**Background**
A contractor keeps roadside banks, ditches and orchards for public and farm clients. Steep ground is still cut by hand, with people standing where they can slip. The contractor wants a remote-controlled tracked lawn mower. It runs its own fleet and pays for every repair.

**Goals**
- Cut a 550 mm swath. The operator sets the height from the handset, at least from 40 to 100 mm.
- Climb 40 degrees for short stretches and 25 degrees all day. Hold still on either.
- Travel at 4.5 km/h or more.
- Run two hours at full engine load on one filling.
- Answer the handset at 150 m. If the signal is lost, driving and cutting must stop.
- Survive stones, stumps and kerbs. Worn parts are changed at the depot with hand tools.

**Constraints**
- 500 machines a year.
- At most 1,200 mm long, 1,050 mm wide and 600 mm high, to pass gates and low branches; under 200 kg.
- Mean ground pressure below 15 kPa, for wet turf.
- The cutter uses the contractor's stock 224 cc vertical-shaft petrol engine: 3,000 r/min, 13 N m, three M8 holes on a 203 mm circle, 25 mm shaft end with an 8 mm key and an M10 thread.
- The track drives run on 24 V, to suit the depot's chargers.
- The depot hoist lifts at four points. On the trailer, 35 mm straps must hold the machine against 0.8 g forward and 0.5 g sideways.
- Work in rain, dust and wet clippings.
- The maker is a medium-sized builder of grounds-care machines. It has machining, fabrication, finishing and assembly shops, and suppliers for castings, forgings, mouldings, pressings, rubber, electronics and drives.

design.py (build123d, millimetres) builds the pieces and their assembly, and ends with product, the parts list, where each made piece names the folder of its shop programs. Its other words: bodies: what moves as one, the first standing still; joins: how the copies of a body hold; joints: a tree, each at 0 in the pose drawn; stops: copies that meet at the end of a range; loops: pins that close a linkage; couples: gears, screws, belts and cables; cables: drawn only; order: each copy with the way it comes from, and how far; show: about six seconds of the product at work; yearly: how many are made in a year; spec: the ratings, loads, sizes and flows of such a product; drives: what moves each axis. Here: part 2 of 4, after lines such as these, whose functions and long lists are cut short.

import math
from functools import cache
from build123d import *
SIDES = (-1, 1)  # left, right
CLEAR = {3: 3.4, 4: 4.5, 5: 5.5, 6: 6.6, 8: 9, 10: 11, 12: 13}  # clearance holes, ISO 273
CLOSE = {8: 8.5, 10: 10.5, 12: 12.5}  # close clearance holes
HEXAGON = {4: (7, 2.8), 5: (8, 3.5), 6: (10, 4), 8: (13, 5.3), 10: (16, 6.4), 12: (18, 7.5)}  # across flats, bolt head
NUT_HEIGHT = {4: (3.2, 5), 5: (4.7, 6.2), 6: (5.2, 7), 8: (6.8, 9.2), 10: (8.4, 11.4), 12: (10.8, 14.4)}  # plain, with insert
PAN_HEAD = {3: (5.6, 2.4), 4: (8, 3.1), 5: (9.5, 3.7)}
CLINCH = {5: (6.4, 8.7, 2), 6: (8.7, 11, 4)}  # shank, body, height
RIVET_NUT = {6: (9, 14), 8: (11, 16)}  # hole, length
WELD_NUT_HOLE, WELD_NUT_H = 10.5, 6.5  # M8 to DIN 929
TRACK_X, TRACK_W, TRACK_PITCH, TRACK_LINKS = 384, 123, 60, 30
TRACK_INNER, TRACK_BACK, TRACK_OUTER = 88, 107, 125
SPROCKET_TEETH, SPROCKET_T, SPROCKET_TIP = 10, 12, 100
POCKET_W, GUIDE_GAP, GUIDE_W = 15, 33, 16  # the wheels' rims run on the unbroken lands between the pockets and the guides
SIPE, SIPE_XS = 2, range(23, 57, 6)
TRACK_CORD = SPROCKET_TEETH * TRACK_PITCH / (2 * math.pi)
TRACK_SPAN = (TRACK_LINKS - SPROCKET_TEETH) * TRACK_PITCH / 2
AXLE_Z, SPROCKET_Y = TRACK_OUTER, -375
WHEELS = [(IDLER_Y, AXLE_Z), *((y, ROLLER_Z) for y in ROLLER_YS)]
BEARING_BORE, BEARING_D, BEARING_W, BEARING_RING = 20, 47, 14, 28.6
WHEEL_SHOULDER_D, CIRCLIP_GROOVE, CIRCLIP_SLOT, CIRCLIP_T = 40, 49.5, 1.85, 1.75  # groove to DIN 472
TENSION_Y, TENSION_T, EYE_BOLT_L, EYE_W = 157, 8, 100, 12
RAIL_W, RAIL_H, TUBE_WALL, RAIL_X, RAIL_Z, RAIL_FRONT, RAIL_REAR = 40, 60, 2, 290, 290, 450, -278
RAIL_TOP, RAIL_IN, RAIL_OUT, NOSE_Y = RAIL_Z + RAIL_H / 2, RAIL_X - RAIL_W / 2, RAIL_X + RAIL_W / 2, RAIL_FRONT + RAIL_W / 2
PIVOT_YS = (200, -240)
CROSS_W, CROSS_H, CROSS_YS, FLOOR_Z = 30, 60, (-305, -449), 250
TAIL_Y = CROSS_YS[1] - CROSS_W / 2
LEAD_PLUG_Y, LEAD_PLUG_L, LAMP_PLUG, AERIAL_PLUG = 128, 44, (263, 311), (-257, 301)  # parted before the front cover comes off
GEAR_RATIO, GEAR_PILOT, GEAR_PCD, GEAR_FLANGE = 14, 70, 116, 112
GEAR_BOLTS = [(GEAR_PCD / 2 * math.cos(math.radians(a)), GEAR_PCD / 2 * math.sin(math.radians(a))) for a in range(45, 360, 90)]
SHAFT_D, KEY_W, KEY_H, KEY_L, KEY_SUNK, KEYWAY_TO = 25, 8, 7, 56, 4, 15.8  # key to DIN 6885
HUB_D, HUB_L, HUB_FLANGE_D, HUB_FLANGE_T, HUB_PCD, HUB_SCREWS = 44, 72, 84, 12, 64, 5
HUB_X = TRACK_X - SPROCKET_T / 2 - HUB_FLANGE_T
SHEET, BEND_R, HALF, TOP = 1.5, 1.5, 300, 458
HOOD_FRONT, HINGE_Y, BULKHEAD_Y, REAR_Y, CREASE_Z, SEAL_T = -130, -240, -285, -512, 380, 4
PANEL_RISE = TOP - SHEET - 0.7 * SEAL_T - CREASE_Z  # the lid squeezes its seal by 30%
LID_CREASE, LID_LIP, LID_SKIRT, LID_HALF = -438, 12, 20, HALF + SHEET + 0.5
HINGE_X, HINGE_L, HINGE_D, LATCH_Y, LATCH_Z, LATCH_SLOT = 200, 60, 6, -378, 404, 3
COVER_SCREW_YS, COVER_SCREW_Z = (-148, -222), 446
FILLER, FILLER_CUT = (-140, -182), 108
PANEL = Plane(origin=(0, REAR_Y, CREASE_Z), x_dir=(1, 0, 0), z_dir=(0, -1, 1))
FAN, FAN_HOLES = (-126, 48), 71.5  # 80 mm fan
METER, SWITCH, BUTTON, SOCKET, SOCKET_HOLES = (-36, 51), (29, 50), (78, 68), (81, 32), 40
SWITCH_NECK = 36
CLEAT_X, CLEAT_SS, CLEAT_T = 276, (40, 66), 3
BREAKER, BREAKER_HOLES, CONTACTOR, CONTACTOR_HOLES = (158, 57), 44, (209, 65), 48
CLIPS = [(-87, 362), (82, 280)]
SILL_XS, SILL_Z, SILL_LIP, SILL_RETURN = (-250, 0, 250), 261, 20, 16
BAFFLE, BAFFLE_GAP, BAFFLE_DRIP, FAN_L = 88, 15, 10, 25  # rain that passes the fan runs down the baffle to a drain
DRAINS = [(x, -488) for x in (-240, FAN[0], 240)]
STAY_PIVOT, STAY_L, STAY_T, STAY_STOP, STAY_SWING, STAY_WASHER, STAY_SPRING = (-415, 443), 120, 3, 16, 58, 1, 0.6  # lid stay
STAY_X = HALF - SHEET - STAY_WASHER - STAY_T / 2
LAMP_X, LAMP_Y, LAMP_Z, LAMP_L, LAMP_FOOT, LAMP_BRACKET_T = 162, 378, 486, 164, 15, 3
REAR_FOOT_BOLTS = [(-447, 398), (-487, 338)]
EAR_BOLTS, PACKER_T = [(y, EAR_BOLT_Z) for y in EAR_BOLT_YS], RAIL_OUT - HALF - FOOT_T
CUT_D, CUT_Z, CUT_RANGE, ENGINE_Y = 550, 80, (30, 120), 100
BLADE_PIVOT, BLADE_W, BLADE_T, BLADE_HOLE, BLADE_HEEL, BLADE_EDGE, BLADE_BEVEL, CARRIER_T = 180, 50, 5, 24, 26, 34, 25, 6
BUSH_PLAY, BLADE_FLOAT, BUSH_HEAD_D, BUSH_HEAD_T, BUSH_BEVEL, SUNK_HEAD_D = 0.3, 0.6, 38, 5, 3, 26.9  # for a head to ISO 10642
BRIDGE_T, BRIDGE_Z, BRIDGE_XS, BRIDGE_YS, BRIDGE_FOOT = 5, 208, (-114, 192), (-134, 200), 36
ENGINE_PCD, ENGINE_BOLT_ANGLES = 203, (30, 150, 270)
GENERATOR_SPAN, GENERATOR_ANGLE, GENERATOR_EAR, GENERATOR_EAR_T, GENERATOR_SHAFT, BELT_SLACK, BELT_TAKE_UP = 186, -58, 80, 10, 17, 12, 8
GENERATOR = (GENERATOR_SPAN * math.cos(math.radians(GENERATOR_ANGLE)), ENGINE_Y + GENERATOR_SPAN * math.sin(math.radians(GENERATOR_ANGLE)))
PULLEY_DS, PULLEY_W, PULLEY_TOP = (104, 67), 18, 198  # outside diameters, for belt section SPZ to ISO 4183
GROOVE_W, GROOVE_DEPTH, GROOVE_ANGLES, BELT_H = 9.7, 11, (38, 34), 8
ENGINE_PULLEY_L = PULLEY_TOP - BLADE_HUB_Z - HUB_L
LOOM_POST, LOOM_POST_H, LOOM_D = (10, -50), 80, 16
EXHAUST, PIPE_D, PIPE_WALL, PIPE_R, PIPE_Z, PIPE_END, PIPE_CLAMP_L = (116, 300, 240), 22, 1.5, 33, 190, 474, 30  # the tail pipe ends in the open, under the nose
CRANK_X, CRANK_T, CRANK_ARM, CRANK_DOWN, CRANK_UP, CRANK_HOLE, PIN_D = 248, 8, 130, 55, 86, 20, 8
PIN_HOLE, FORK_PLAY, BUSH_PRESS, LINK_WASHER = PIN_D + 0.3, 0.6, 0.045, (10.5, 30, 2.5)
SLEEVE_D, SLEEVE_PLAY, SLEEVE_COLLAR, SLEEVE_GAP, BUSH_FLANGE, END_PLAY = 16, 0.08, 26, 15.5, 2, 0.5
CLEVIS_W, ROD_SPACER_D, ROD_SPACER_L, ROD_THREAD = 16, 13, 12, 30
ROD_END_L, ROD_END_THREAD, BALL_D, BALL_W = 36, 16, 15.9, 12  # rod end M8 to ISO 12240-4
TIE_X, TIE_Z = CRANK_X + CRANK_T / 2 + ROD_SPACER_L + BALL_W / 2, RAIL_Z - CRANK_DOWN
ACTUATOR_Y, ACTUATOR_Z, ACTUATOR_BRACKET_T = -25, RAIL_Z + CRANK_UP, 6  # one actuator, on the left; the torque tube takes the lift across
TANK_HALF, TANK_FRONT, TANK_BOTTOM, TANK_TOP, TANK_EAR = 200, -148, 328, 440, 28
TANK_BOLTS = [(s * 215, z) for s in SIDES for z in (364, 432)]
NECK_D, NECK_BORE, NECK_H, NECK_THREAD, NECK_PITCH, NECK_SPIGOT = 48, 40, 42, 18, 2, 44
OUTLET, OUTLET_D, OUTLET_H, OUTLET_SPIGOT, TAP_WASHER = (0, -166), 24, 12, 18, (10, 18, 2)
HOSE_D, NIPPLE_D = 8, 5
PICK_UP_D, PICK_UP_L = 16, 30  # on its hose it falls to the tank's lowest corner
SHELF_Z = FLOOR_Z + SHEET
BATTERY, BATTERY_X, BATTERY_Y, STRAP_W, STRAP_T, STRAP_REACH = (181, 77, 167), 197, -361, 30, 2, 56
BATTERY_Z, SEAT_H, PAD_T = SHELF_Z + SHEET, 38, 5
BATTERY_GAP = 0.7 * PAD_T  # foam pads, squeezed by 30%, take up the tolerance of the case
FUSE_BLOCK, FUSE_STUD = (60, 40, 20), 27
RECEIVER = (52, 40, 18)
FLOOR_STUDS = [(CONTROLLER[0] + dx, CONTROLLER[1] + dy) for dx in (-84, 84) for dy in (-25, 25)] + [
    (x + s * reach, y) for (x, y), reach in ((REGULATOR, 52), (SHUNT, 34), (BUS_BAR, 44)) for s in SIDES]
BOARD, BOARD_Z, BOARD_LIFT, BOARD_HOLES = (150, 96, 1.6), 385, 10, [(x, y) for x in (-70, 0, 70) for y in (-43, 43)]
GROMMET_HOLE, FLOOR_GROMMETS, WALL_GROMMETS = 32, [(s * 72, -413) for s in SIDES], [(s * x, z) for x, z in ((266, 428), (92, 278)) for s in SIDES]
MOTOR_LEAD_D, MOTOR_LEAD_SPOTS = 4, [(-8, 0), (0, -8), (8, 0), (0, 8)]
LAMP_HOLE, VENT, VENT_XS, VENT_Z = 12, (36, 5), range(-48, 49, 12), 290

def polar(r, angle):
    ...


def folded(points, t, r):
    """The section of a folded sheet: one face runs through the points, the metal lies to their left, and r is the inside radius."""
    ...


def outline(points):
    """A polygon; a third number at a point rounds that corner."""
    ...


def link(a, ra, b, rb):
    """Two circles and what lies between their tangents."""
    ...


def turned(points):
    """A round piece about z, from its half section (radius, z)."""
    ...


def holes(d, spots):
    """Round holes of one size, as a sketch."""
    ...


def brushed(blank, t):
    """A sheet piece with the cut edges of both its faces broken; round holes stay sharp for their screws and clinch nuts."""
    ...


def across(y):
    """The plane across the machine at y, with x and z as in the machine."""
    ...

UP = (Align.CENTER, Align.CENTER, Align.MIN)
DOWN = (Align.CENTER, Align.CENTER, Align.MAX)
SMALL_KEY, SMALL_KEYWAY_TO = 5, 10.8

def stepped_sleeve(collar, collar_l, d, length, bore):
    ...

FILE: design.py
def make_lamp_bracket():
    height, t = LAMP_Z - TOP, LAMP_BRACKET_T
    with BuildPart() as bracket:
        with BuildSketch(Plane.XZ):
            add(folded([(0, height + 10), (0, 0), (LAMP_FOOT + 10, 0)], t, t))
        extrude(amount=10, both=True)
        fillet(bracket.edges().filter_by(Axis.X).group_by(Axis.Z)[-1] + bracket.edges().filter_by(Axis.Z).group_by(Axis.X)[-1], 8)
        with Locations((LAMP_FOOT, 0)):
            Hole(CLEAR[6] / 2)
        with BuildSketch(Plane.YZ):
            add(holes(CLEAR[5], [(0, height)]))
        extrude(amount=t, mode=Mode.SUBTRACT)
    return bracket.part


LATCH_SCREWS = [(LATCH_Y + s * 16, LATCH_Z + 12) for s in SIDES]
STAY_STUDS = [(STAY_PIVOT[0] + dy, STAY_PIVOT[1]) for dy in (0, STAY_STOP)]


def box_side_blank():
    top = TOP - SHEET - BEND_R - 0.5
    with BuildPart() as side:
        with BuildSketch(Plane.YZ):
            add(outline([(HOOD_FRONT, RAIL_TOP, 2), (HOOD_FRONT, top, 2), (REAR_Y + top - CREASE_Z, top, 6), (REAR_Y, CREASE_Z, 3), (REAR_Y, FLOOR_Z - SHEET, 3),
                         (TAIL_Y - 6, FLOOR_Z - SHEET), (TAIL_Y - 6, FLOOR_Z), (RAIL_REAR - 2, FLOOR_Z, 2), (RAIL_REAR - 2, RAIL_TOP)]))
            add(holes(CLEAR[8], REAR_FOOT_BOLTS), mode=Mode.SUBTRACT)
            add(holes(CLEAR[10], EAR_BOLTS), mode=Mode.SUBTRACT)
            add(holes(5, STAY_STUDS), mode=Mode.SUBTRACT)  # under the lid's skirt and used on the right
            with Locations(*LATCH_SCREWS):  # the slots set the squeeze of the lid's seal
                SlotCenterToCenter(LATCH_SLOT, CLEAR[4], rotation=90, mode=Mode.SUBTRACT)
            add(holes(CLINCH[5][0], [(y, COVER_SCREW_Z) for y in COVER_SCREW_YS]), mode=Mode.SUBTRACT)
        extrude(amount=SHEET / 2, both=True)
    return side.part


def make_box_side():
    return brushed(box_side_blank(), SHEET)


BOX_BOLTS = [(s * BATTERY_X, y) for y in CROSS_YS for s in SIDES]
STRAP_BOLTS = [(s * BATTERY_X, BATTERY_Y - STRAP_REACH) for s in SIDES]


def box_tray_blank():
    with BuildPart() as tray:
        with BuildSketch(Plane.YZ):
            add(folded([(REAR_Y + SHEET, FLOOR_Z + SILL_LIP), (REAR_Y + SHEET, FLOOR_Z), (BULKHEAD_Y, FLOOR_Z), (BULKHEAD_Y, TOP - 4)], SHEET, BEND_R))
        extrude(amount=HALF - SHEET, both=True)
        with BuildSketch(Plane.XY.offset(FLOOR_Z)):
            add(holes(CLEAR[8], BOX_BOLTS))
            add(holes(WELD_NUT_HOLE, STRAP_BOLTS))
            add(holes(5, FLOOR_STUDS))
            add(holes(GROMMET_HOLE, FLOOR_GROMMETS))
            with Locations(*DRAINS):
                SlotOverall(*VENT)
        extrude(amount=SHEET, mode=Mode.SUBTRACT)
        with BuildSketch(across(REAR_Y + SHEET)):
            add(holes(CLINCH[5][0], [(x, SILL_Z) for x in SILL_XS]))
        extrude(amount=-SHEET, mode=Mode.SUBTRACT)
        with BuildSketch(across(BULKHEAD_Y)):
            add(holes(CLEAR[6], TANK_BOLTS))
            add(holes(4.2, [(x, BOARD_Z + z) for x, z in BOARD_HOLES]))
            add(holes(GROMMET_HOLE, WALL_GROMMETS))
            with Locations(*((x, VENT_Z) for x in VENT_XS)):  # the fan's air leaves past the controller
                SlotOverall(*VENT, rotation=90)
        extrude(amount=SHEET, mode=Mode.SUBTRACT)
    return tray.part


def make_box_tray():
    return brushed(box_tray_blank(), SHEET)


FAN_SCREWS = [(FAN[0] + a * FAN_HOLES / 2, FAN[1] + b * FAN_HOLES / 2) for a in SIDES for b in SIDES]
SOCKET_SCREWS = [(SOCKET[0] + s * SOCKET_HOLES / 2, SOCKET[1]) for s in SIDES]
CLEAT_BOLTS = [(s * CLEAT_X, up) for s in SIDES for up in CLEAT_SS]
UNIT_BOLTS = [(BREAKER[0], BREAKER[1] + s * BREAKER_HOLES / 2) for s in SIDES] + [(CONTACTOR[0] + s * CONTACTOR_HOLES / 2, CONTACTOR[1]) for s in SIDES]


def rear_panel_blank():
    top, sill = CREASE_Z + PANEL_RISE, FLOOR_Z - SHEET
    with BuildPart() as panel:
        with BuildSketch(Plane.YZ):
            add(folded([(REAR_Y + PANEL_RISE + 16, top), (REAR_Y + PANEL_RISE, top), (REAR_Y, CREASE_Z), (REAR_Y, sill), (REAR_Y + SILL_RETURN, sill)], SHEET, BEND_R))
        extrude(amount=HALF - SHEET - 0.5, both=True)
        with BuildSketch(PANEL):
            for d, spots in ((76, [FAN]), (52.5, [METER]), (SWITCH_NECK + 0.5, [SWITCH]), (19.5, [BUTTON]), (24, [SOCKET]),
                             (CLEAR[4], FAN_SCREWS + SOCKET_SCREWS), (CLEAR[8], CLEAT_BOLTS), (CLEAR[6], UNIT_BOLTS)):
                add(holes(d, spots))
        extrude(amount=-SHEET, mode=Mode.SUBTRACT)
        with BuildSketch(across(REAR_Y)):
            add(holes(CLEAR[6], CLIPS))
            add(holes(CLEAR[5], [(x, SILL_Z) for x in SILL_XS]))
        extrude(amount=-SHEET, mode=Mode.SUBTRACT)
    return panel.part


def make_rear_panel():
    return brushed(rear_panel_blank(), SHEET)


def make_fan_baffle():
    with BuildPart() as baffle:
        with BuildSketch():
            with Locations((0, -BAFFLE_DRIP / 2)):
                RectangleRounded(BAFFLE, BAFFLE + BAFFLE_DRIP, 5)
            with GridLocations(FAN_HOLES, FAN_HOLES, 2, 2):
                Circle(CLEAR[4] / 2, mode=Mode.SUBTRACT)
        extrude(amount=SHEET)
    return baffle.part


def make_panel_cleat():
    reach, span = HALF - SHEET - CLEAT_X, CLEAT_SS[1] - CLEAT_SS[0]
    with BuildPart() as cleat:
        with BuildSketch():
            add(outline([(reach, -span), (reach, span), (-14, span, 6), (-14, -span, 6)]))
            add(holes(WELD_NUT_HOLE, [(0, s * span / 2) for s in SIDES]), mode=Mode.SUBTRACT)
        extrude(amount=CLEAT_T / 2, both=True)
    return cleat.part


def top_section(half):
    return folded([(half, TOP - LID_SKIRT), (half, TOP), (-half, TOP), (-half, TOP - LID_SKIRT)], SHEET, BEND_R)


def hinge_notches():
    with BuildSketch(Plane.XY.offset(TOP)) as notches:
        with Locations(*((s * HINGE_X, HINGE_Y) for s in SIDES)):
            Rectangle(HINGE_L + 2, HINGE_D + 2)
    return notches.sketch


def tank_cover_blank():
    with BuildPart() as cover:
        with BuildSketch(across(HOOD_FRONT)):
            add(top_section(HALF + SHEET))
        extrude(amount=HOOD_FRONT - HINGE_Y - 1, dir=(0, -1, 0))
        with BuildSketch(Plane.XY.offset(TOP)):
            with Locations((FILLER[0], FILLER[1] + 6)):
                Circle(FILLER_CUT / 2)
        extrude(amount=-SHEET, mode=Mode.SUBTRACT)
        fillet(cover.edges().filter_by(Axis.Z).sort_by_distance((FILLER[0], HOOD_FRONT, TOP))[:2], 2)
        extrude(hinge_notches(), -SHEET, mode=Mode.SUBTRACT)
        with BuildSketch(Plane.YZ):
            add(holes(CLEAR[5], [(y, COVER_SCREW_Z) for y in COVER_SCREW_YS]))
        extrude(amount=LID_HALF, both=True, mode=Mode.SUBTRACT)
    return cover.part


def make_tank_cover():
    return brushed(tank_cover_blank(), SHEET)


def lid_blank():
    with BuildPart() as lid:
        with BuildSketch(across(HINGE_Y - 1)):
            add(top_section(LID_HALF))
        extrude(amount=HINGE_Y - 1 - LID_CREASE - 3, dir=(0, -1, 0))
        with BuildSketch(Plane.YZ):
            add(folded([(HINGE_Y - 1, TOP), (LID_CREASE, TOP), (LID_CREASE - LID_LIP, TOP - LID_LIP)], SHEET, BEND_R))
        extrude(amount=LID_HALF - SHEET - BEND_R - 0.5, both=True)  # the lip stays clear of the side folds
        extrude(hinge_notches(), -SHEET, mode=Mode.SUBTRACT)
    return lid.part


def make_lid():
    return brushed(lid_blank(), SHEET)


def make_lid_stay():
    """Swung up under the open lid, it passes square to it and comes to the end of its slot; the lid's weight keeps it there."""
    with BuildPart() as stay:
        with BuildSketch(Plane.YZ):
            add(link((0, 0), 7, (STAY_L, 0), 5.5))
            add(outline([(-6, 0), (4, -24, 6), (26, -15, 10), (26, 0)]))
            Circle(5.3 / 2, mode=Mode.SUBTRACT)
            SlotArc(Edge.make_three_point_arc(*(polar(STAY_STOP, -k * STAY_SWING / 2) for k in range(3))), 5.3, mode=Mode.SUBTRACT)
        extrude(amount=STAY_T / 2, both=True)
    return stay.part


# ---------------------------------------------------------------- tank and battery straps

def make_tank_trough():
    with BuildPart() as trough:
        with BuildSketch(Plane.YZ):
            add(folded([(BULKHEAD_Y, TANK_TOP + 2), (BULKHEAD_Y, TANK_BOTTOM), (TANK_FRONT, TANK_BOTTOM), (TANK_FRONT, TANK_TOP + 2)], SHEET, BEND_R))
        extrude(amount=TANK_HALF + 2, both=True)
        with BuildSketch(across(BULKHEAD_Y)):
            add(outline([(x * (TANK_HALF + TANK_EAR), z, 6) for x, z in ((-1, TANK_BOTTOM + 22), (1, TANK_BOTTOM + 22), (1, TANK_TOP + 2), (-1, TANK_TOP + 2))]))
            add(holes(CLEAR[6], TANK_BOLTS), mode=Mode.SUBTRACT)
        extrude(amount=SHEET, dir=(0, 1, 0))
        with Locations(OUTLET):
            Hole((OUTLET_SPIGOT + 0.2) / 2, depth=TANK_TOP)
    return trough.part


def make_tank_top():
    low = TANK_BOTTOM + SHEET
    with BuildPart() as top:
        with BuildSketch(across(TANK_FRONT - SHEET)):
            add(folded([(TANK_HALF, low), (TANK_HALF, TANK_TOP), (-TANK_HALF, TANK_TOP), (-TANK_HALF, low)], SHEET, BEND_R))
        extrude(amount=TANK_FRONT - BULKHEAD_Y - 2 * SHEET, dir=(0, -1, 0))
        fillet(top.edges().filter_by(Axis.X).group_by(Axis.Z)[0], BEND_R)
        with Locations((*FILLER, TANK_TOP)):
            Hole((NECK_SPIGOT + 0.2) / 2, depth=2 * SHEET)
    return top.part


def make_filler_neck():
    return stepped_sleeve(NECK_D, NECK_H, NECK_SPIGOT, SHEET, NECK_BORE)  # threaded M48 x 2 for the cap


def make_tank_outlet():
    return stepped_sleeve(OUTLET_D, OUTLET_H, OUTLET_SPIGOT, SHEET, 10)  # tapped M10 for the tap


def make_battery_seat():
    half = BATTERY[0] / 2 + BATTERY_GAP + SHEET
    with BuildPart() as seat:
        with BuildSketch(Plane.XZ):
            add(folded([(-half, SEAT_H), (-half, 0), (half, 0), (half, SEAT_H)], SHEET, BEND_R))
        extrude(amount=BATTERY[1] / 2 - 8, both=True)
    return seat.part


STRAP_HALF, STRAP_TOP, STRAP_END = BATTERY[1] / 2 + BATTERY_GAP + STRAP_T, SHEET + BATTERY[2] + BATTERY_GAP + STRAP_T, STRAP_REACH + 13


def make_battery_strap():
    half, top, end = STRAP_HALF, STRAP_TOP, STRAP_END
    with BuildPart() as strap:
        with BuildSketch(Plane.YZ):
            add(folded([(end, STRAP_T), (half, STRAP_T), (half, top), (-half, top), (-half, STRAP_T), (-end, STRAP_T)], STRAP_T, STRAP_T))
        extrude(amount=STRAP_W / 2, both=True)
        with Locations(*((0, s * STRAP_REACH) for s in SIDES)):
            Hole(CLEAR[8] / 2)
        with Locations(*((0, s * FUSE_STUD) for s in SIDES)):  # for the studs of the receiver on the left, and of the fuse block on the right
            Hole(5 / 2)
    return strap.part


def make_control_board():
    with BuildPart() as board:
        with BuildSketch():
            Rectangle(*BOARD[:2])
            add(holes(3.2, BOARD_HOLES), mode=Mode.SUBTRACT)
        extrude(amount=BOARD[2])
    return board.part


# ---------------------------------------------------------------- standard parts

def hexagon(d, height):
    flats = HEXAGON[d][0]
    with BuildPart() as head:
        with BuildSketch():
            RegularPolygon(flats / 2, 6, major_radius=False)
        extrude(amount=height)
        add(turned([(0, 0), (flats, 0), (flats, height - 0.3 * flats), (0.48 * flats, height), (0, height)]), mode=Mode.INTERSECT)
    return head.part


@cache
def make_bolt(d, length):
    with BuildPart() as bolt:
        Cylinder(d / 2, length, align=DOWN)
        chamfer(bolt.edges().sort_by(Axis.Z)[0], 0.6)
        add(hexagon(d, HEXAGON[d][1]))
    return bolt.part


@cache
def make_nut(d, height=None):
    """ISO 7040 with its insert, or a plain nut of the height given."""
    with BuildPart() as nut:
        add(hexagon(d, height or NUT_HEIGHT[d][0]))
        if not height:
            Cylinder(0.44 * HEXAGON[d][0], NUT_HEIGHT[d][1], align=UP)
        Hole(d / 2)
    return nut.part


@cache
def make_pan_screw(d, length):
    across_head, height = PAN_HEAD[d]
    with BuildPart() as screw:
        Cylinder(across_head / 2, height, align=UP)
        fillet(screw.edges().sort_by(Axis.Z)[-1], height / 2)
        with Locations((0, 0, height)):
            for turn in (0, 90):
                Box(d, d / 5, height, rotation=(0, 0, turn), mode=Mode.SUBTRACT)
        Cylinder(d / 2, length, align=DOWN)
    return screw.part


def make_sunk_screw(d, length):
    head = (SUNK_HEAD_D - d) / 2
    with BuildPart() as screw:
        add(turned([(0, 0), (SUNK_HEAD_D / 2, 0), (d / 2, -head), (d / 2, 1.2 - length), (d / 2 - 1.2, -length), (0, -length)]))
        with BuildSketch():
            RegularPolygon(4, 6, major_radius=False)
        extrude(amount=-4.3, mode=Mode.SUBTRACT)
    return screw.part


@cache
def make_ring(bore, d, height):
    return turned([(bore / 2, 0), (d / 2, 0), (d / 2, height), (bore / 2, height)])


@cache
def make_clinch_nut(d):
    shank, body, height = CLINCH[d]
    return turned([(d / 2, -0.9), (shank / 2, -0.9), (shank / 2, 0), (body / 2, 0), (body / 2, height), (d / 2, height)])


@cache
def make_weld_nut():
    with BuildPart() as nut:
        add(hexagon(8, WELD_NUT_H))
        Cylinder(WELD_NUT_HOLE / 2 - 0.05, 0.9, align=DOWN)
        Hole(8 / 2)
    return nut.part


def make_square_neck_bolt():
    with BuildPart() as bolt:
        Cylinder(9, 4.5, align=UP)
        fillet(bolt.edges().sort_by(Axis.Z)[-1], 4)
        Box(8.4, 8.4, 3, align=DOWN)
        Cylinder(8 / 2, 30, align=DOWN)
    return bolt.part


def hexagon_spacer(d, flats, length):
    with BuildPart() as post:
        with BuildSketch():
            RegularPolygon(flats / 2, 6, major_radius=False)
        extrude(amount=length)
        with Locations((0, 0, 0), (0, 0, length)):
            Cylinder(d / 2, 2 * 14, mode=Mode.SUBTRACT)
    return post.part


def make_loom_post():
    return hexagon_spacer(6, 13, LOOM_POST_H)


def make_fan_nut():
    return hexagon_spacer(4, 7, BAFFLE_GAP)  # a long nut, which carries the baffle too


def make_cable_loop():
    with BuildPart() as loop:
        with BuildSketch(Plane.XZ):
            add(folded([(0, -7), (10, -7), (10, 7), (0, 7)], SHEET, BEND_R))
        extrude(amount=6, both=True)
    return loop.part


def make_rivet_nut(d):
    return make_ring(d, *RIVET_NUT[d])


def make_stud(length=12):
    return turned([(0, 0), (2.5, 0), (2.5, length - 0.6), (1.9, length), (0, length)])


def make_circlip():
    with BuildPart() as clip:
        add(make_ring(42, CIRCLIP_GROOVE, CIRCLIP_T))
        with Locations((BEARING_D / 2, 0)):
            Box(12, 12, 2 * CIRCLIP_SLOT, mode=Mode.SUBTRACT)
    return clip.part


def make_e_clip():
    with BuildPart() as clip:
        add(make_ring(6, 12, 0.7))
        Box(12, 5.1, 2, align=(Align.MIN, Align.CENTER, Align.CENTER), mode=Mode.SUBTRACT)
    return clip.part


def make_clevis_pin():
    r, groove = PIN_D / 2, -CLEVIS_W - 0.2
    return turned([(0, 2), (6, 2), (6, 0), (r, 0), (r, groove), (3, groove), (3, groove - 0.75), (r, groove - 0.75), (r, groove - 2.5), (r - 0.5, groove - 3), (0, groove - 3)])


def fork(gap, depth, length):
    """A fork end about the pin's axis x, with its shank toward +y."""
    with BuildPart() as part:
        with BuildSketch(Plane.YZ):
            add(outline([(-10, -CLEVIS_W / 2, 6), (length, -CLEVIS_W / 2), (length, CLEVIS_W / 2), (-10, CLEVIS_W / 2, 6)]))
            Circle((PIN_D + 0.05) / 2, mode=Mode.SUBTRACT)
        extrude(amount=CLEVIS_W / 2, both=True)
        Box(gap, 2 * depth, 2 * CLEVIS_W, mode=Mode.SUBTRACT)
    return part.part


def make_rod_end():
    """About the ball's axis x, with its shank toward +y."""
    with BuildPart() as end:
        Cylinder(12, 9, rotation=(0, 90, 0))
        with BuildSketch(across(ROD_END_L)):
            Circle(6.25)
        extrude(amount=ROD_END_L - 10)
        with BuildSketch(across(ROD_END_L)):
            RegularPolygon(7, 6, major_radius=False)
        extrude(amount=5)
        with BuildSketch(across(ROD_END_L)):
            Circle(8 / 2)
        extrude(amount=ROD_END_THREAD, mode=Mode.SUBTRACT)
        Sphere(BALL_D / 2 + 0.03, rotation=(0, 90, 0), mode=Mode.SUBTRACT)
    return end.part


def make_rod_end_ball():
    with BuildPart() as ball:
        Sphere(BALL_D / 2)
        Box(BALL_D + 1, BALL_D + 1, BALL_W, mode=Mode.INTERSECT)
        Hole((PIN_D + 0.05) / 2)
    return ball.part


def make_flanged_bush():
    r = (CRANK_HOLE + BUSH_PRESS) / 2
    return turned([(SLEEVE_D / 2, -BUSH_FLANGE), (r + 3, -BUSH_FLANGE), (r + 3, 0), (r, 0), (r, CRANK_T), (SLEEVE_D / 2, CRANK_T)])


def make_eye_bolt():
    with BuildPart() as bolt:
        Cylinder(10, EYE_W)
        with BuildSketch(Plane.YZ):
            Circle(10 / 2)
        extrude(amount=EYE_BOLT_L)
        Hole(10.2 / 2)
    return bolt.part


def key_shape(width, height, length):
    """A parallel key along z, its underside on x = 0."""
    with BuildPart() as key:
        with BuildSketch(Plane.YZ):
            SlotOverall(length, width, rotation=90)
        extrude(amount=height)
    return key.part


def make_key():
    return key_shape(KEY_W, KEY_H, KEY_L)


def make_small_key():
    return key_shape(SMALL_KEY, SMALL_KEY, 14)


@cache
def make_grommet(hole):
    r = hole / 2
    return turned([(r - 3, -2.5), (r, -2.5), (r + 1.2, 0), (r, 0), (r, SHEET), (r + 1.2, SHEET), (r, SHEET + 2.5), (r - 3, SHEET + 2.5)])


def make_floor_grommet():
    with BuildPart() as grommet:  # closes round a motor's four leads
        add(make_grommet(GROMMET_HOLE))
        Cylinder(GROMMET_HOLE / 2 - 1, SHEET, align=UP)
        with Locations(*MOTOR_LEAD_SPOTS):
            Hole(MOTOR_LEAD_D / 2)
    return grommet.part


def make_lead_plug(d, lead):
    """Two halves of an in-line connector, coupled."""
    r, end = d / 2, LEAD_PLUG_L / 2
    half = [(0, end - 8), (lead / 2, end - 8), (lead / 2, end), (lead / 2 + 1, end), (r - 1, end - 10), (r, end - 10), (r, 0.5), (r - 1, 0.5)]
    return turned(half + [(x, -z) for x, z in half[::-1]])


def make_pipe_clamp():
    with BuildPart() as clamp:
        Cylinder(PIPE_D / 2 + 1.5, PIPE_CLAMP_L)
        with Locations((PIPE_D / 2 + 6, 0)):
            Box(12, 8, PIPE_CLAMP_L)
            with Locations(*(Location((1, 4, s * PIPE_CLAMP_L / 4), (-90, 0, 0)) for s in SIDES)):
                add(make_bolt(5, 14))
        Hole(PIPE_D / 2)
    return clamp.part


# ---------------------------------------------------------------- track and gear motor

def along_track(s):
    """The frame on the wheels' centre line for the place s mm along the cords from the top of the sprocket; z points outward."""
    arc = math.pi * TRACK_CORD
    lap, s = divmod(s % (TRACK_LINKS * TRACK_PITCH), TRACK_SPAN + arc)
    turn = math.degrees(max(s - TRACK_SPAN, 0) / TRACK_CORD) + 180 * lap
    run = min(s, TRACK_SPAN)
    return Location((0, TRACK_SPAN - run if lap else run, 0), (-turn, 0, 0))


def tapered(foot, foot_z, tip, tip_z):
    with BuildPart() as block:
        for points, z in ((foot, foot_z), (tip, tip_z)):
            with BuildSketch(Plane.XY.offset(z)):
                Polygon(*points, align=None)
        loft(ruled=True)
    return block.part


def make_track():
    edge = TRACK_W / 2
    square = lambda x0, x1, half: [(x0, -half), (x1, -half), (x1, half), (x0, half)]
    lug = tapered([(12, -10), (34, -24), (edge, -24), (edge, 16), (40, 16), (12, 30)], TRACK_BACK - 5,
                  [(18, 6), (35, -9), (edge - 2, -9), (edge - 2, 3), (39, 3), (18, 19)], TRACK_OUTER)
    lug -= [Pos(x, 0, TRACK_OUTER) * Box(SIPE, TRACK_PITCH, 2 * SIPE) for x in SIPE_XS]
    pad = tapered(square(-11, 11, 14), TRACK_BACK - 2, square(-10, 10, 12), TRACK_BACK + 3)
    guide_xs, pocket_xs = (GUIDE_GAP / 2, GUIDE_GAP / 2 + GUIDE_W), (-POCKET_W / 2, POCKET_W / 2)
    guide = tapered(square(*guide_xs, 8), TRACK_INNER - 16, square(*guide_xs, 14), TRACK_INNER + 1)
    pocket = tapered(square(*pocket_xs, 18), TRACK_INNER - 4, square(*pocket_xs, 11), SPROCKET_TIP + 2)
    links = [k * TRACK_PITCH for k in range(TRACK_LINKS)]
    with BuildPart() as track:
        with BuildSketch(Plane.YZ):
            with Locations((TRACK_SPAN / 2, 0)):
                SlotCenterToCenter(TRACK_SPAN, 2 * TRACK_BACK)
                SlotCenterToCenter(TRACK_SPAN, 2 * TRACK_INNER, mode=Mode.SUBTRACT)
        extrude(amount=edge, both=True)
        add([along_track(s + shift) * block for s in links for shift, block in (
            (0, lug), (TRACK_PITCH / 2, mirror_x(lug)), (0, pad), (TRACK_PITCH / 2, pad), (TRACK_PITCH / 2, guide), (TRACK_PITCH / 2, mirror_x(guide)))])
        add([along_track(s) * pocket for s in links], mode=Mode.SUBTRACT)
    return track.part


def mirror_x(shape):
    return shape.mirror(Plane.YZ)


GEAR_L, MOTOR_L, BRAKE_L, GEAR_NOSE = 75, 130, 36, 30
GEAR_SHOULDER = HUB_X - RAIL_OUT


def make_gearbox_case():
    with BuildPart() as case:
        with BuildSketch():
            RectangleRounded(GEAR_FLANGE, GEAR_FLANGE, 14)
        extrude(amount=-16)
        add(turned([(0, -GEAR_L), (58, -GEAR_L), (58, 10 - GEAR_L), (50, 10 - GEAR_L), (50, 0), (GEAR_PILOT / 2, 0), (GEAR_PILOT / 2, GEAR_NOSE, 3), (0, GEAR_NOSE)]))
        add(turned([(0, -GEAR_L), (42, -GEAR_L), (42, -14), (16.05, -14), (16.05, GEAR_NOSE), (0, GEAR_NOSE)]), mode=Mode.SUBTRACT)
        with Locations(*GEAR_BOLTS):
            Cylinder(10 / 2, 16, align=DOWN, mode=Mode.SUBTRACT)
    return case.part


def make_gearbox_output():
    end = GEAR_SHOULDER + HUB_L - 2
    with BuildPart() as shaft:
        add(turned([(0, -30), (39, -30), (39, -14.2), (16, -14.2), (16, GEAR_SHOULDER), (SHAFT_D / 2 - 0.01, GEAR_SHOULDER),
                    (SHAFT_D / 2 - 0.01, end - 1), (SHAFT_D / 2 - 1, end), (5, end), (5, end - 25), (0, end - 25)]))
        with Locations((0, 0, -30)), PolarLocations(25, 3):
            Cylinder(14, 36, align=DOWN)  # planets
        with Locations((SHAFT_D / 2 - KEY_SUNK, 0, GEAR_SHOULDER + HUB_L / 2)):
            add(make_key(), mode=Mode.SUBTRACT)
    return shaft.part


def make_motor_stator():
    with BuildPart() as stator:
        with BuildSketch(Plane.XY.offset(-GEAR_L - 12)):
            Circle(52)
            with PolarLocations(54, 24):
                Rectangle(10, 4)
        extrude(amount=24 - MOTOR_L)
        with Locations((0, 0, -GEAR_L), (0, 0, 12 - GEAR_L - MOTOR_L)):
            Cylinder(60, 12, align=DOWN)
        with Locations((0, 56, 28 - GEAR_L - MOTOR_L)):
            Box(36, 22, 28)  # lead outlet
        with Locations((0, 0, -GEAR_L - 14)):
            Cylinder(31, MOTOR_L - 28, align=DOWN, mode=Mode.SUBTRACT)
        Hole(17.1 / 2)
    return stator.part


def make_motor_rotor():
    back = -GEAR_L - MOTOR_L
    return turned([(0, -32), (10, -32), (10, -66), (8.5, -66), (8.5, -GEAR_L - 14.2), (30, -GEAR_L - 14.2), (30, back + 14.2), (8.5, back + 14.2),
                   (8.5, back - 8), (34, back - 8), (34, back - 14), (0, back - 14)])


def make_motor_brake():
    back = -GEAR_L - MOTOR_L
    return turned([(36, back), (46, back), (46, back - BRAKE_L, 5), (0, back - BRAKE_L), (0, back - 14.3), (36, back - 14.3)])


# ---------------------------------------------------------------- engine (origin: crankshaft, mounting face) and generator

CASE_TOP, SHROUD_TOP, STARTER_TOP = 146, 203, 250
CRANK_END = -90
STARTER_MOTOR, DIPSTICK, CARBURETTOR, FUEL_PUMP, PUMP_NIPPLE = (106, -52), (160, 10), (-92, 150, 80), (-72, -72, 70), 40


def make_engine_crankcase():
    with BuildPart() as case:
        add(turned([(0, -5), (40, -5), (40, 0), (92, 0), (96, 34), (100, 34), (100, 44), (92, 44), (88, CASE_TOP), (0, CASE_TOP)]))
        with Locations(*(polar(ENGINE_PCD / 2, a) for a in ENGINE_BOLT_ANGLES)):
            Cylinder(13, 34, align=UP)
        with PolarLocations(90, 7, start_angle=150, angular_range=245):
            Box(14, 6, CASE_TOP - 10, align=UP)  # ribs
        with Locations((0, 145, 92)):
            Box(78, 150, 76)  # cylinder and head
        with Locations(*((0, y, 92) for y in range(104, 210, 12))):
            Box(116, 4, 100)  # fins
        with BuildSketch(across(220)):
            with Locations((0, 92)):
                RectangleRounded(84, 78, 14)
        extrude(amount=-30, taper=8)  # rocker cover
        with Locations((0, 180, 92)):
            Cylinder(13, 144, rotation=(0, 90, 0))  # inlet and exhaust
        with Locations(CARBURETTOR):
            Box(44, 84, 44)
            with Locations((0, 0, -20)):
                Cylinder(20, 26, align=DOWN)
        with Locations(FUEL_PUMP):  # worked by the crankcase's pulses, it feeds the carburettor on slopes
            Cylinder(23, 30, rotation=(90, -45, 0))
            Cylinder(NIPPLE_D / 2, PUMP_NIPPLE, rotation=(90, 0, 0), align=UP)
        with Locations((*STARTER_MOTOR, 50)):
            Cylinder(29, 90, align=UP)
        with Locations((STARTER_MOTOR[0] + 30, STARTER_MOTOR[1], 100)):
            Box(28, 36, 36)  # starter solenoid
        with Locations((DIPSTICK[0] - 36, DIPSTICK[1], 24)):
            Box(96, 24, 22)
        with Locations((*DIPSTICK, 24)):
            Cylinder(9, 112, align=UP)  # oil filler
        with Locations((-106, 18, 96)):
            Box(56, 10, 10)
            with Locations((-24, 0, 0)):
                Box(3, 14, 74, align=UP)  # governor lever
        Hole(32.1 / 2)
        with Locations((0, 0, 30)):
            Cylinder(70, 96, align=UP, mode=Mode.SUBTRACT)
        with Locations(*(polar(ENGINE_PCD / 2, a) for a in ENGINE_BOLT_ANGLES)):
            Cylinder(8 / 2, 22, align=UP, mode=Mode.SUBTRACT)
    return case.part


def make_crankshaft():
    r, shoulder = SHAFT_D / 2 - 0.01, PULLEY_TOP - BRIDGE_Z
    with BuildPart() as shaft:
        add(turned([(0, CRANK_END + 28), (5, CRANK_END + 28), (5, CRANK_END), (r - 1, CRANK_END), (r, CRANK_END + 1), (r, shoulder), (16, shoulder), (16, 30.2), (58, 30.2), (58, 58),
                    (16, 58), (16, 98), (58, 98), (58, 125.8), (16, 125.8), (16, CASE_TOP + 4), (84, CASE_TOP + 4), (84, CASE_TOP + 30), (30, CASE_TOP + 30), (30, SHROUD_TOP + 10), (0, SHROUD_TOP + 10)]))
        with Locations((0, 0, CASE_TOP + 30)), PolarLocations(66, 18):
            Box(34, 3, 20, rotation=(0, 0, 25), align=UP)  # fan on the flywheel
        with Locations((SHAFT_D / 2 - KEY_SUNK, 0, shoulder - ENGINE_PULLEY_L)):
            add(make_key(), mode=Mode.SUBTRACT)
    return shaft.part


def make_engine_shroud():
    with BuildPart() as shroud:
        with BuildSketch(Plane.XY.offset(CASE_TOP)) as plan:
            add(outline([(*polar(124, -66), 110), (*polar(128, -26), 16), (*polar(120, 22), 110), (80, 130, 60), (66, 225, 24), (-66, 225, 24), (-80, 130, 60),
                         (*polar(120, 158), 110), (*polar(128, 206), 16), (*polar(124, 246), 110)]))
        extrude(amount=SHROUD_TOP - CASE_TOP, dir=(0, 0, 1))
        fillet(shroud.edges().group_by(Axis.Z)[-1], 8)
        with BuildSketch(Plane.XY.offset(CASE_TOP)):  # the wall steps in under the top's rim
            add(plan.sketch_local)
            offset(amount=-3, mode=Mode.SUBTRACT)
        extrude(amount=SHROUD_TOP - CASE_TOP - 16, dir=(0, 0, 1), mode=Mode.SUBTRACT)
        with Locations((-86, 102, CASE_TOP - 18)):
            add(turned([(0, 0), (46, 0), (46, 8), (44, 8), (42, 62, 14), (0, 62)]))  # air duct to the cylinder
        with Locations((0, 145, CASE_TOP - 30)):
            Box(120, 170, 30, align=UP, mode=Mode.SUBTRACT)
        with Locations((0, 0, CASE_TOP - 30)):
            Cylinder(99, 30, align=UP, mode=Mode.SUBTRACT)
            Cylinder(86.5, SHROUD_TOP, align=UP, mode=Mode.SUBTRACT)
    return shroud.part


STARTER_BOLT_ANGLES, GRIP_ANGLE = (90, 210, 330), 15


def make_recoil_starter():
    height = STARTER_TOP - SHROUD_TOP
    wall = lambda z: 90 - (z - 4) * 18 / (height - 4)
    with BuildPart() as starter:
        add(turned([(87, 0), (97, 0), (97, 4), (wall(4), 4), (wall(height), height, 4), (26, height), (25, height + 1), (0, height + 1), (0, height - 3), (70, height - 3)]))
        with BuildSketch(Plane.XY.offset(height - 4)):  # slots in four fields
            with GridLocations(10, 0, 13, 1):
                Rectangle(5.5, 140)
            Circle(64, mode=Mode.INTERSECT)
            Circle(34, mode=Mode.SUBTRACT)
            for turn in (45, -45):
                Rectangle(140, 9, rotation=turn, mode=Mode.SUBTRACT)
        extrude(amount=6, mode=Mode.SUBTRACT)
        with Locations(*(Location((0, 0, 23), a + 60 + k * 9) for a in STARTER_BOLT_ANGLES for k in (-5, -4, -3, -1.5, -0.5, 0.5, 1.5, 3, 4, 5))):
            with Locations((85, 0)):
                Box(34, 8, 28, mode=Mode.SUBTRACT)
        for z in (17, 27):  # hoops across the side slots
            add(turned([(wall(z) - 5, z), (wall(z) + 0.5, z), (wall(z) + 0.5, z + 2), (wall(z) - 5, z + 2)]))
        with Locations(*((*polar(96, a), 0) for a in STARTER_BOLT_ANGLES)):
            Cylinder(8, 5, align=UP)
            with Locations((0, 0, 5)):
                add(hexagon(6, 5))
        with Locations(Location((0, 0, height - 16), GRIP_ANGLE)):  # rope guide and grip
            with Locations(Rotation(0, 90, 0)):
                add(turned([(0, 72), (13, 72), (8, 120), (8, 128, 10), (11, 142), (0, 142)]))
            with Locations(Location((143, 0, 0), (90, 0, 0))):
                add(turned([(0, -27), (9, -27, 6), (12, 0, 80), (9, 27, 6), (0, 27)]))
    return starter.part


def make_air_filter():
    with BuildPart() as box:
        with BuildSketch(Plane.XY.offset(44)):
            with Locations((-160, 100)):
                RectangleRounded(92, 140, 30)
        extrude(amount=80)
        fillet(box.edges().group_by(Axis.Z)[-1], 22)
    return box.part


def make_muffler():
    with BuildPart() as muffler:
        with Locations((EXHAUST[0], 180, 92)):
            Box(88, 104, 84)
        fillet(muffler.edges(), 16)
        with Locations((EXHAUST[0], EXHAUST[1] - ENGINE_Y, EXHAUST[2] - BRIDGE_Z)):  # outlet
            Cylinder(PIPE_D / 2, 24, align=UP)
            Cylinder(PIPE_D / 2 - PIPE_WALL, 24, align=UP, mode=Mode.SUBTRACT)
    return muffler.part


def make_dipstick():
    with BuildPart() as cap:
        Cylinder(15, 14, align=UP)
        with BuildSketch(Plane.XY.offset(14)):
            SlotOverall(46, 11, rotation=-60)
        extrude(amount=14)
        fillet(cap.edges().group_by(Axis.Z)[-1], 3)
        with Locations(Location((0, 0, 14), -60)), GridLocations(8, 11, 4, 2):  # finger ribs
            Cylinder(1.5, 11, align=UP)
    return cap.part


GENERATOR_H = 90

def make_generator_stator():
    with BuildPart() as stator:
        add(turned([(0, 0), (65, 0), (65, 16), (61, 16), (61, GENERATOR_H - 18), (65, GENERATOR_H - 18), (65, GENERATOR_H, 8), (0, GENERATOR_H)]))
        with Locations((0, 0, 16)), PolarLocations(62, 20):
            Box(5, 5, GENERATOR_H - 34, align=UP)
        with BuildSketch():
            for s in SIDES:
                add(link((0, 0), 40, (0, s * GENERATOR_EAR), 12))
            add(holes(CLOSE[8], [(0, s * GENERATOR_EAR) for s in SIDES]), mode=Mode.SUBTRACT)
        extrude(amount=GENERATOR_EAR_T, dir=(0, 0, 1))
        add(turned([(0, 0), (12.05, 0), (12.05, 20), (43, 20), (43, GENERATOR_H - 14), (0, GENERATOR_H - 14)]), mode=Mode.SUBTRACT)
    return stator.part


def make_generator_rotor():
    r, shoulder = GENERATOR_SHAFT / 2 - 0.01, PULLEY_TOP - BRIDGE_Z
    end = shoulder - PULLEY_W + 1
    with BuildPart() as rotor:
        add(turned([(0, end + 18), (3, end + 18), (3, end), (r, end), (r, shoulder), (12, shoulder), (12, 20.2), (42, 20.2), (42, GENERATOR_H - 14.2), (0, GENERATOR_H - 14.2)]))
        with Locations((GENERATOR_SHAFT / 2 - 3, 0, shoulder - PULLEY_W / 2 + 0.5)):
            add(make_small_key(), mode=Mode.SUBTRACT)
    return rotor.part


def make_belt():
    inset = lambda depth: GROOVE_W / 2 - depth * math.tan(math.radians(GROOVE_ANGLES[0] / 2))
    with BuildPart() as belt:
        path = link((0, 0), PULLEY_DS[0] / 2, (GENERATOR_SPAN, 0), PULLEY_DS[1] / 2).outer_wire()
        with BuildSketch(Plane.XZ):
            with Locations((-PULLEY_DS[0] / 2, 0)):
                add(outline([(0, -inset(0)), (BELT_H, -inset(BELT_H)), (BELT_H, inset(BELT_H)), (0, inset(0))]))
        sweep(path=path)
    return belt.part


# ---------------------------------------------------------------- actuator (origin: its rear pin; it pushes along +y)

ACTUATOR_TUBE = 152


def make_actuator_case():
    with BuildPart() as case:
        add(fork(ACTUATOR_BRACKET_T + FORK_PLAY, 24, 30))
        with BuildSketch(across(30)):
            with Locations((18, 0)):
                SlotCenterToCenter(36, 38)
        extrude(amount=-28)
        with BuildSketch(across(58)):
            RectangleRounded(28, 28, 8)
        extrude(amount=58 - ACTUATOR_TUBE)
        with BuildSketch(across(58)):
            with Locations((36, 0)):
                Circle(17)
        extrude(amount=-58)
        with BuildSketch(across(ACTUATOR_TUBE)):
            Circle(20.1 / 2)
        extrude(amount=ACTUATOR_TUBE - 62, mode=Mode.SUBTRACT)
    return case.part


def make_actuator_rod():
    """Origin: its pin; the rod runs along +y into the case."""
    with BuildPart() as rod:
        add(fork(CRANK_T + FORK_PLAY, 22, 28))
        with BuildSketch(across(26)):
            Circle(20 / 2)
        extrude(amount=-92)
    return rod.part


# ---------------------------------------------------------------- fittings and electrics

def make_lamp():
    with BuildPart() as lamp:
        with BuildSketch(Plane.YZ):
            add(outline([(-22, -14, 12), (20.5, -14), (20.5, -11), (19, -11), (19, -12.5), (16, -12.5), (16, 12.5), (19, 12.5), (19, 11), (20.5, 11), (20.5, 14), (-22, 14, 12)]))
            with Locations(*((y, s * 14) for y in (-4, 3, 10) for s in SIDES)):
                Rectangle(2, 2, mode=Mode.SUBTRACT)
        extrude(amount=LAMP_L / 2 - 6, both=True)
        for s in SIDES:
            with BuildSketch(Plane.YZ.offset(s * (LAMP_L / 2 - 3))):
                add(outline([(-23, -15, 13), (21, -15, 3), (21, 15, 3), (-23, 15, 13)]))
            extrude(amount=3, both=True)
        with Locations(*((s * LAMP_L / 2, 0) for s in SIDES)):
            Cylinder(5 / 2, 24, rotation=(0, 90, 0), mode=Mode.SUBTRACT)
    return lamp.part


def make_lamp_lens():
    with BuildPart() as lens:
        with Locations((0, 17.5, 0)):
            Box(LAMP_L - 12, 3, 25)
    return lens.part


def hinge_leaf(way, knuckles):
    with BuildPart() as leaf:
        with Locations((0, way * 12, -1.5 * SHEET)):
            Box(HINGE_L, 16, SHEET)
        for x, length in knuckles:
            with Locations((x, 0, 0)):
                Cylinder(HINGE_D / 2, length, rotation=(0, 90, 0))
            with Locations((x, way * 2.5, -1.5 * SHEET)):
                Box(length, 4, SHEET)
    return leaf.part


def make_fixed_leaf():
    with BuildPart() as leaf:
        add(hinge_leaf(1, [(s * HINGE_L / 3, HINGE_L / 3) for s in SIDES]))
        Cylinder(1.5, HINGE_L, rotation=(0, 90, 0))
    return leaf.part


def make_lid_leaf():
    with BuildPart() as leaf:
        add(hinge_leaf(-1, [(0, HINGE_L / 3 - 0.4)]))
        Cylinder(1.55, HINGE_L, rotation=(0, 90, 0), mode=Mode.SUBTRACT)
    return leaf.part


LATCH_OUT, KEEPER_RISE = 8, 45  # the lever's pin over the box's side; the keeper's top over the pin


def make_latch_base():
    with BuildPart() as base:  # x along the box, y up, z outward
        with BuildSketch():
            with Locations((0, 7)):
                RectangleRounded(42, 26, 5)
            add(holes(CLEAR[4], [(y - LATCH_Y, z - LATCH_Z) for y, z in LATCH_SCREWS]), mode=Mode.SUBTRACT)
        extrude(amount=SHEET)
        with Locations(*((s * 9, 0) for s in SIDES)):
            Box(2, 10, LATCH_OUT + 4, align=UP)
        with Locations((0, 0, LATCH_OUT)):
            Cylinder(1.5, 18, rotation=(0, 90, 0))
    return base.part


def make_latch_lever():
    with BuildPart() as lever:
        with BuildSketch(Plane.YZ):
            add(outline([(-4, 4, 2), (26, 4), (30, 10), (KEEPER_RISE, 10), (KEEPER_RISE, 3.3), (KEEPER_RISE + 0.5, 2.8), (KEEPER_RISE + 1.5, 2.8),
                         (KEEPER_RISE + 8, 8), (KEEPER_RISE + 8, 13, 3), (-4, 14, 3)]))
            add(holes(3.1, [(0, LATCH_OUT)]), mode=Mode.SUBTRACT)
        extrude(amount=7.8, both=True)
    return lever.part


def make_latch_keeper():
    with BuildPart() as keeper:
        with BuildSketch(Plane.YZ):
            add(outline([(-11, 0), (0, 0), (0, 2.5), (-1.3, 7), (-2, 7)]))  # the bevel under it pushes the hook aside; the ramp on top draws the lid onto its seal
        extrude(amount=9, both=True)
    return keeper.part


def make_fan_frame():
    with BuildPart() as frame:
        with BuildSketch():
            RectangleRounded(80, 80, 4)
            Circle(38, mode=Mode.SUBTRACT)
            with GridLocations(FAN_HOLES, FAN_HOLES, 2, 2):
                Circle(CLEAR[4] / 2, mode=Mode.SUBTRACT)
        extrude(amount=-FAN_L)
        with BuildSketch(Plane.XY.offset(-FAN_L)):
            Circle(17)
            for turn in (0, 90):
                Rectangle(78, 4, rotation=turn)
        extrude(amount=3)
        with Locations((0, 0, -22)):
            Cylinder(4, 14, align=UP)
    return frame.part


def make_fan_rotor():
    with BuildPart() as rotor:
        add(turned([(0, -7.8), (4.05, -7.8), (4.05, -21.5), (17, -21.5), (17, -2, 2), (0, -2)]))
        with Locations((0, 0, -12)), PolarLocations(25, 7):
            Box(21, 17, 1.2, rotation=(40, 0, 0))
    return rotor.part


def make_fan_guard():
    corner = FAN_HOLES / math.sqrt(2)
    with BuildPart() as guard:
        with Locations((0, 0, 2.2)):
            for r in range(10, 39, 7):
                Torus(r, 0.8)
        with Locations((0, 0, 0.9)):
            for turn in (45, -45):
                Box(2 * corner - 6, 1.6, 1.8, rotation=(0, 0, turn))
        with GridLocations(FAN_HOLES, FAN_HOLES, 2, 2):
            add(make_ring(CLEAR[4], 8, 1.8))
    return guard.part


def make_meter():
    with BuildPart() as meter:
        add(turned([(0, -32), (26, -32), (26, 0), (29, 0), (29, 3), (27, 5), (24.5, 5), (24, 4), (0, 4)]))
        with Locations((0, -2, 4)):
            Box(36, 18, 2, mode=Mode.SUBTRACT)  # display
    return meter.part


def make_switch_body():
    with BuildPart() as switch:
        with Locations((0, 0, -SHEET)):
            Box(44, 44, 42, align=DOWN)
            Cylinder(SWITCH_NECK / 2, SHEET + 4, align=UP)
        Cylinder(4.05, 20, mode=Mode.SUBTRACT)
        with Locations(*((s * 12, 0, -SHEET - 42) for s in SIDES)):
            Cylinder(4, 10, align=DOWN)  # main pole
        with Locations(*((0, s * 14, -SHEET - 42) for s in SIDES)):
            Cylinder(2, 6, align=DOWN)  # control pole
    return switch.part


def make_switch_nut():
    return turned([(SWITCH_NECK / 2, 0), (23, 0), (22, 4), (SWITCH_NECK / 2, 4)])


def make_switch_knob():
    with BuildPart() as knob:
        add(turned([(0, -9.8), (4, -9.8), (4, 4.2), (17, 4.2), (13, 20, 2), (0, 20)]))
        with BuildSketch(Plane.XY.offset(20)):
            SlotOverall(22, 16)
        extrude(amount=12, taper=6)
    return knob.part


def make_button_body():
    return turned([(0, -28), (9.5, -28), (9.5, 0), (11, 0), (10, 3), (7.05, 3), (7.05, -5), (0, -5)])


def make_button_cap():
    return turned([(0, -3), (7, -3), (7, 6, 1.5), (0, 6)])


def make_charge_socket():
    with BuildPart() as socket:
        with BuildSketch():
            for s in SIDES:
                add(link((0, 0), 18, (s * SOCKET_HOLES / 2, 0), 7))
            add(holes(CLEAR[4], [(s * SOCKET_HOLES / 2, 0) for s in SIDES]), mode=Mode.SUBTRACT)
        extrude(amount=2.5, dir=(0, 0, 1))
        add(turned([(0, -26), (11.8, -26), (11.8, 0), (15, 0), (15, 7, 2), (0, 7)]))
    return socket.part


UNIT_FOOT, PHASE_XS = 3, (30, 45, 60)


def unit(size, ears, hole, terminals=(), fins=0):
    """A cased unit on a foot plate, with terminal studs on top."""
    with BuildPart() as part:
        with BuildSketch():
            RectangleRounded(max(2 * max(abs(x) for x, _ in ears) + 2.4 * hole, size[0]), size[1], 3)
            add(holes(hole, ears), mode=Mode.SUBTRACT)
        extrude(amount=UNIT_FOOT)
        with BuildSketch():
            RectangleRounded(*size[:2], 3)
        extrude(amount=size[2])
        if fins:
            with Locations((0, 0, size[2])), GridLocations(size[0] / (fins + 1), 0, fins, 1):
                Box(size[0] / (fins + 1) / 2, size[1] / 2, 16, mode=Mode.SUBTRACT)
        if terminals:
            with Locations(*((x, y, size[2]) for x, y in terminals)):
                Cylinder(3, 8, align=UP)
    return part.part


def make_controller():
    return unit((150, 90, 46), [(dx, dy) for dx in (-84, 84) for dy in (-25, 25)], CLEAR[5], [(s * x, -34) for s in SIDES for x in (9, *PHASE_XS)], fins=12)


def make_regulator():
    return unit((86, 52, 34), [(s * 52, 0) for s in SIDES], CLEAR[5], [(x, 19) for x in (-32, -16, 0, 16, 32)], fins=8)


def make_shunt():
    return unit((52, 24, 16), [(s * 34, 0) for s in SIDES], CLEAR[5], [(s * 16, 0) for s in SIDES])


def make_aerial():
    return turned([(0, -12), (LAMP_HOLE / 2, -12), (LAMP_HOLE / 2, 0), (11, 0), (10, 5, 2), (0, 5)])  # outside the steel covers


def strap_unit(size):
    """A cased unit on top of a battery strap."""
    with BuildPart() as block:
        with BuildSketch():
            RectangleRounded(20, 2 * FUSE_STUD + 12, 3)
            add(holes(CLEAR[5], [(0, s * FUSE_STUD) for s in SIDES]), mode=Mode.SUBTRACT)
        extrude(amount=UNIT_FOOT)
        with BuildSketch():
            RectangleRounded(*size[:2], 3)
        extrude(amount=size[2])
    return block.part


def make_fuse_block():
    return strap_unit(FUSE_BLOCK)


def make_receiver():
    return strap_unit(RECEIVER)


def make_bus_bar():
    return unit((72, 22, 16), [(s * 44, 0) for s in SIDES], CLEAR[5], [(x, 0) for x in range(-28, 29, 14)])


def make_breaker():
    return unit((30, 22, 34), [(s * BREAKER_HOLES / 2, 0) for s in SIDES], CLEAR[6], [(s * 8, 0) for s in SIDES])


def make_contactor():
    return unit((34, 40, 44), [(s * CONTACTOR_HOLES / 2, 0) for s in SIDES], CLEAR[6], [(s * 10, 0) for s in SIDES])


BATTERY_POSTS = [(-76, -24), (76, -24)]


def make_battery():
    with BuildPart() as battery:
        with BuildSketch():
            RectangleRounded(*BATTERY[:2], 4)
        extrude(amount=BATTERY[2])
        chamfer(battery.edges().group_by(Axis.Z)[0], 2)
        with Locations(*((x, y, BATTERY[2]) for x, y in BATTERY_POSTS)):
            Cylinder(6, 6, align=UP)
    return battery.part


def make_battery_pad():
    with BuildPart() as pad:
        Box(STRAP_W, 2 * FUSE_STUD - 10, PAD_T, align=UP)
    return pad.part


def make_lid_seal():
    with BuildPart() as seal:
        Box(2 * HALF - 10, 10, SEAL_T, align=UP)
    return seal.part


CLIP_REACH = 20


def p_clip(d):
    with BuildPart() as clip:
        with Locations((4, 0)):
            Box(24, 12, 2, align=UP)
        Hole(CLEAR[6] / 2)
        with Locations((CLIP_REACH, 0, d / 2 + 1.5)):
            Cylinder(d / 2 + 1.5, 12, rotation=(90, 0, 0))
            Cylinder(d / 2, 12, rotation=(90, 0, 0), mode=Mode.SUBTRACT)
    return clip.part


def make_cable_clip():
    return p_clip(13)


def make_loom_clip():
    return p_clip(LOOM_D)


def make_hose_clip():
    with BuildPart() as clip:
        add(make_ring(HOSE_D, HOSE_D + 1.4, 6))
        with Locations((HOSE_D / 2 + 2.5, 0)):
            Box(4.6, 3, 6, align=UP)
    return clip.part


def make_filler_cap():
    with BuildPart() as cap:
        add(turned([(NECK_D / 2, -16), (38, -16), (38, -12), (35, -10), (33, 14, 3), (25, 14, 2), (23, 8), (9, 8), (9, 14, 2), (0, 14), (0, 0), (NECK_D / 2, 0)]))
        with Locations((0, 0, -8)), PolarLocations(39, 6):
            Cylinder(9, 24, align=UP, mode=Mode.SUBTRACT)
        with Locations((0, 0, 10)), PolarLocations(28, 6):  # notches in the rim round the vent valve
            Box(14, 7, 6, align=UP, mode=Mode.SUBTRACT)
    return cap.part


TAP_THREAD, TAP_DROP, TAP_NIPPLE, TAP_BARB, FUEL_BORE = 13, 20, 26, 14, 3


def make_fuel_tap():
    with BuildPart() as tap:
        add(turned([(0, -36), (9, -36), (9, 0), (5, 0), (5, TAP_THREAD), (NIPPLE_D / 2, TAP_THREAD), (NIPPLE_D / 2, TAP_THREAD + TAP_BARB), (0, TAP_THREAD + TAP_BARB)]))
        with Locations((0, 0, -TAP_DROP)):
            Cylinder(NIPPLE_D / 2, TAP_NIPPLE, rotation=(-90, 0, 0), align=UP)
            Cylinder(FUEL_BORE / 2, TAP_NIPPLE, rotation=(-90, 0, 0), align=UP, mode=Mode.SUBTRACT)
        with Locations((0, 0, -36)):
            Cylinder(3.05, TAP_DROP, align=UP, mode=Mode.SUBTRACT)
        Hole(FUEL_BORE / 2)
    return tap.part


def make_fuel_pick_up():
    r, end = PICK_UP_D / 2, PICK_UP_L / 2
    return turned([(FUEL_BORE / 2, -end), (r, -end, 3), (r, end - 10, 2), (NIPPLE_D / 2, end - 10), (NIPPLE_D / 2, end), (FUEL_BORE / 2, end)])


def make_tap_lever():
    with BuildPart() as lever:
        with Locations((0, 0, -36.2)):
            Cylinder(3, TAP_DROP, align=UP)
            with Locations((8, 0)):
                Box(28, 7, 5, align=DOWN)
        with Locations((0, 0, -TAP_DROP)):  # the way through the plug, open as drawn
            Cylinder(FUEL_BORE / 2, TAP_DROP, align=UP, mode=Mode.SUBTRACT)
            Box(FUEL_BORE, 6, FUEL_BORE, align=(Align.CENTER, Align.MIN, Align.CENTER), mode=Mode.SUBTRACT)
            Box(FUEL_BORE, FUEL_BORE, FUEL_BORE, mode=Mode.SUBTRACT)
    return lever.part


# ---------------------------------------------------------------- where everything goes

X, Y, Z = Vector(1, 0, 0), Vector(0, 1, 0), Vector(0, 0, 1)


def at(x, y, z, up=Z, way=None):
    """A place with its z along up and its x along way."""
    return Location(Plane((x, y, z), x_dir=way or (Y if abs(Vector(up).X) > 0.9 else X), z_dir=up))


def on_panel(spot, out=0, turn=0):
    """On the sloping panel, so far out from its face."""
    return PANEL.location * Location((*spot, out), turn)


def behind_panel(spot, depth=0, turn=0):
    return PANEL.location * Location((*spot, -SHEET - depth), (180, 0, turn))


def up_z(z, turn=0):
    return Location((0, 0, z), turn)


def ring_of(r, angles):
    return [Location(polar(r, a)) for a in angles]


FLIP = Rotation(180, 0, 0)
HUB_RING = ring_of(HUB_PCD / 2, range(0, 360, 360 // HUB_SCREWS))
GEAR_MOTORS = [at(s * RAIL_OUT, SPROCKET_Y, AXLE_Z, s * X, s * Y) for s in SIDES]
OUTPUTS = [place * up_z(0, 90) for place in GEAR_MOTORS]
WHEEL_PLACES = [at(s * TRACK_X, y, z, s * X) for s in SIDES for y, z in WHEELS]
CHEEKS = [(s * TRACK_X, c) for s in SIDES for c in SIDES]
PIVOTS = [at(s * (CRANK_X + CRANK_T / 2), y, RAIL_Z, -s * X) for s in SIDES for y in PIVOT_YS]
HANGERS = [at(s * (CRANK_X - CRANK_T / 2), y + CRANK_ARM, RAIL_Z, s * X) for s in SIDES for y in PIVOT_YS]
BALLS = [at(s * TIE_X, y, TIE_Z, s * X) for s in SIDES for y in PIVOT_YS]
PINS = [at(CLEVIS_W / 2 - CRANK_X, y, ACTUATOR_Z, X, -Z) for y in (PIVOT_YS[1], ACTUATOR_Y)]
ENGINE, GENERATOR_PLACE = at(0, ENGINE_Y, BRIDGE_Z), Location((*GENERATOR, BRIDGE_Z), GENERATOR_ANGLE)
SPINDLE, BLADES = at(0, ENGINE_Y, 0), [at(s * BLADE_PIVOT, ENGINE_Y, 0, way=s * X) for s in SIDES]
GENERATOR_EARS = [GENERATOR_PLACE * Pos(0, s * GENERATOR_EAR) for s in SIDES]
LOOM = at(*LOOM_POST, BRIDGE_Z + LOOM_POST_H, way=-X)
RADIO, FUSES = (at(s * BATTERY_X, BATTERY_Y, SHELF_Z + STRAP_TOP) for s in SIDES)
STAY = at(STAY_X, *STAY_PIVOT, -X)
PICK_UP = at(*FILLER, TANK_BOTTOM + SHEET + PICK_UP_D / 2, X)
LATCHES = [at(s * HALF, LATCH_Y, LATCH_Z, s * X, s * Y) for s in SIDES]
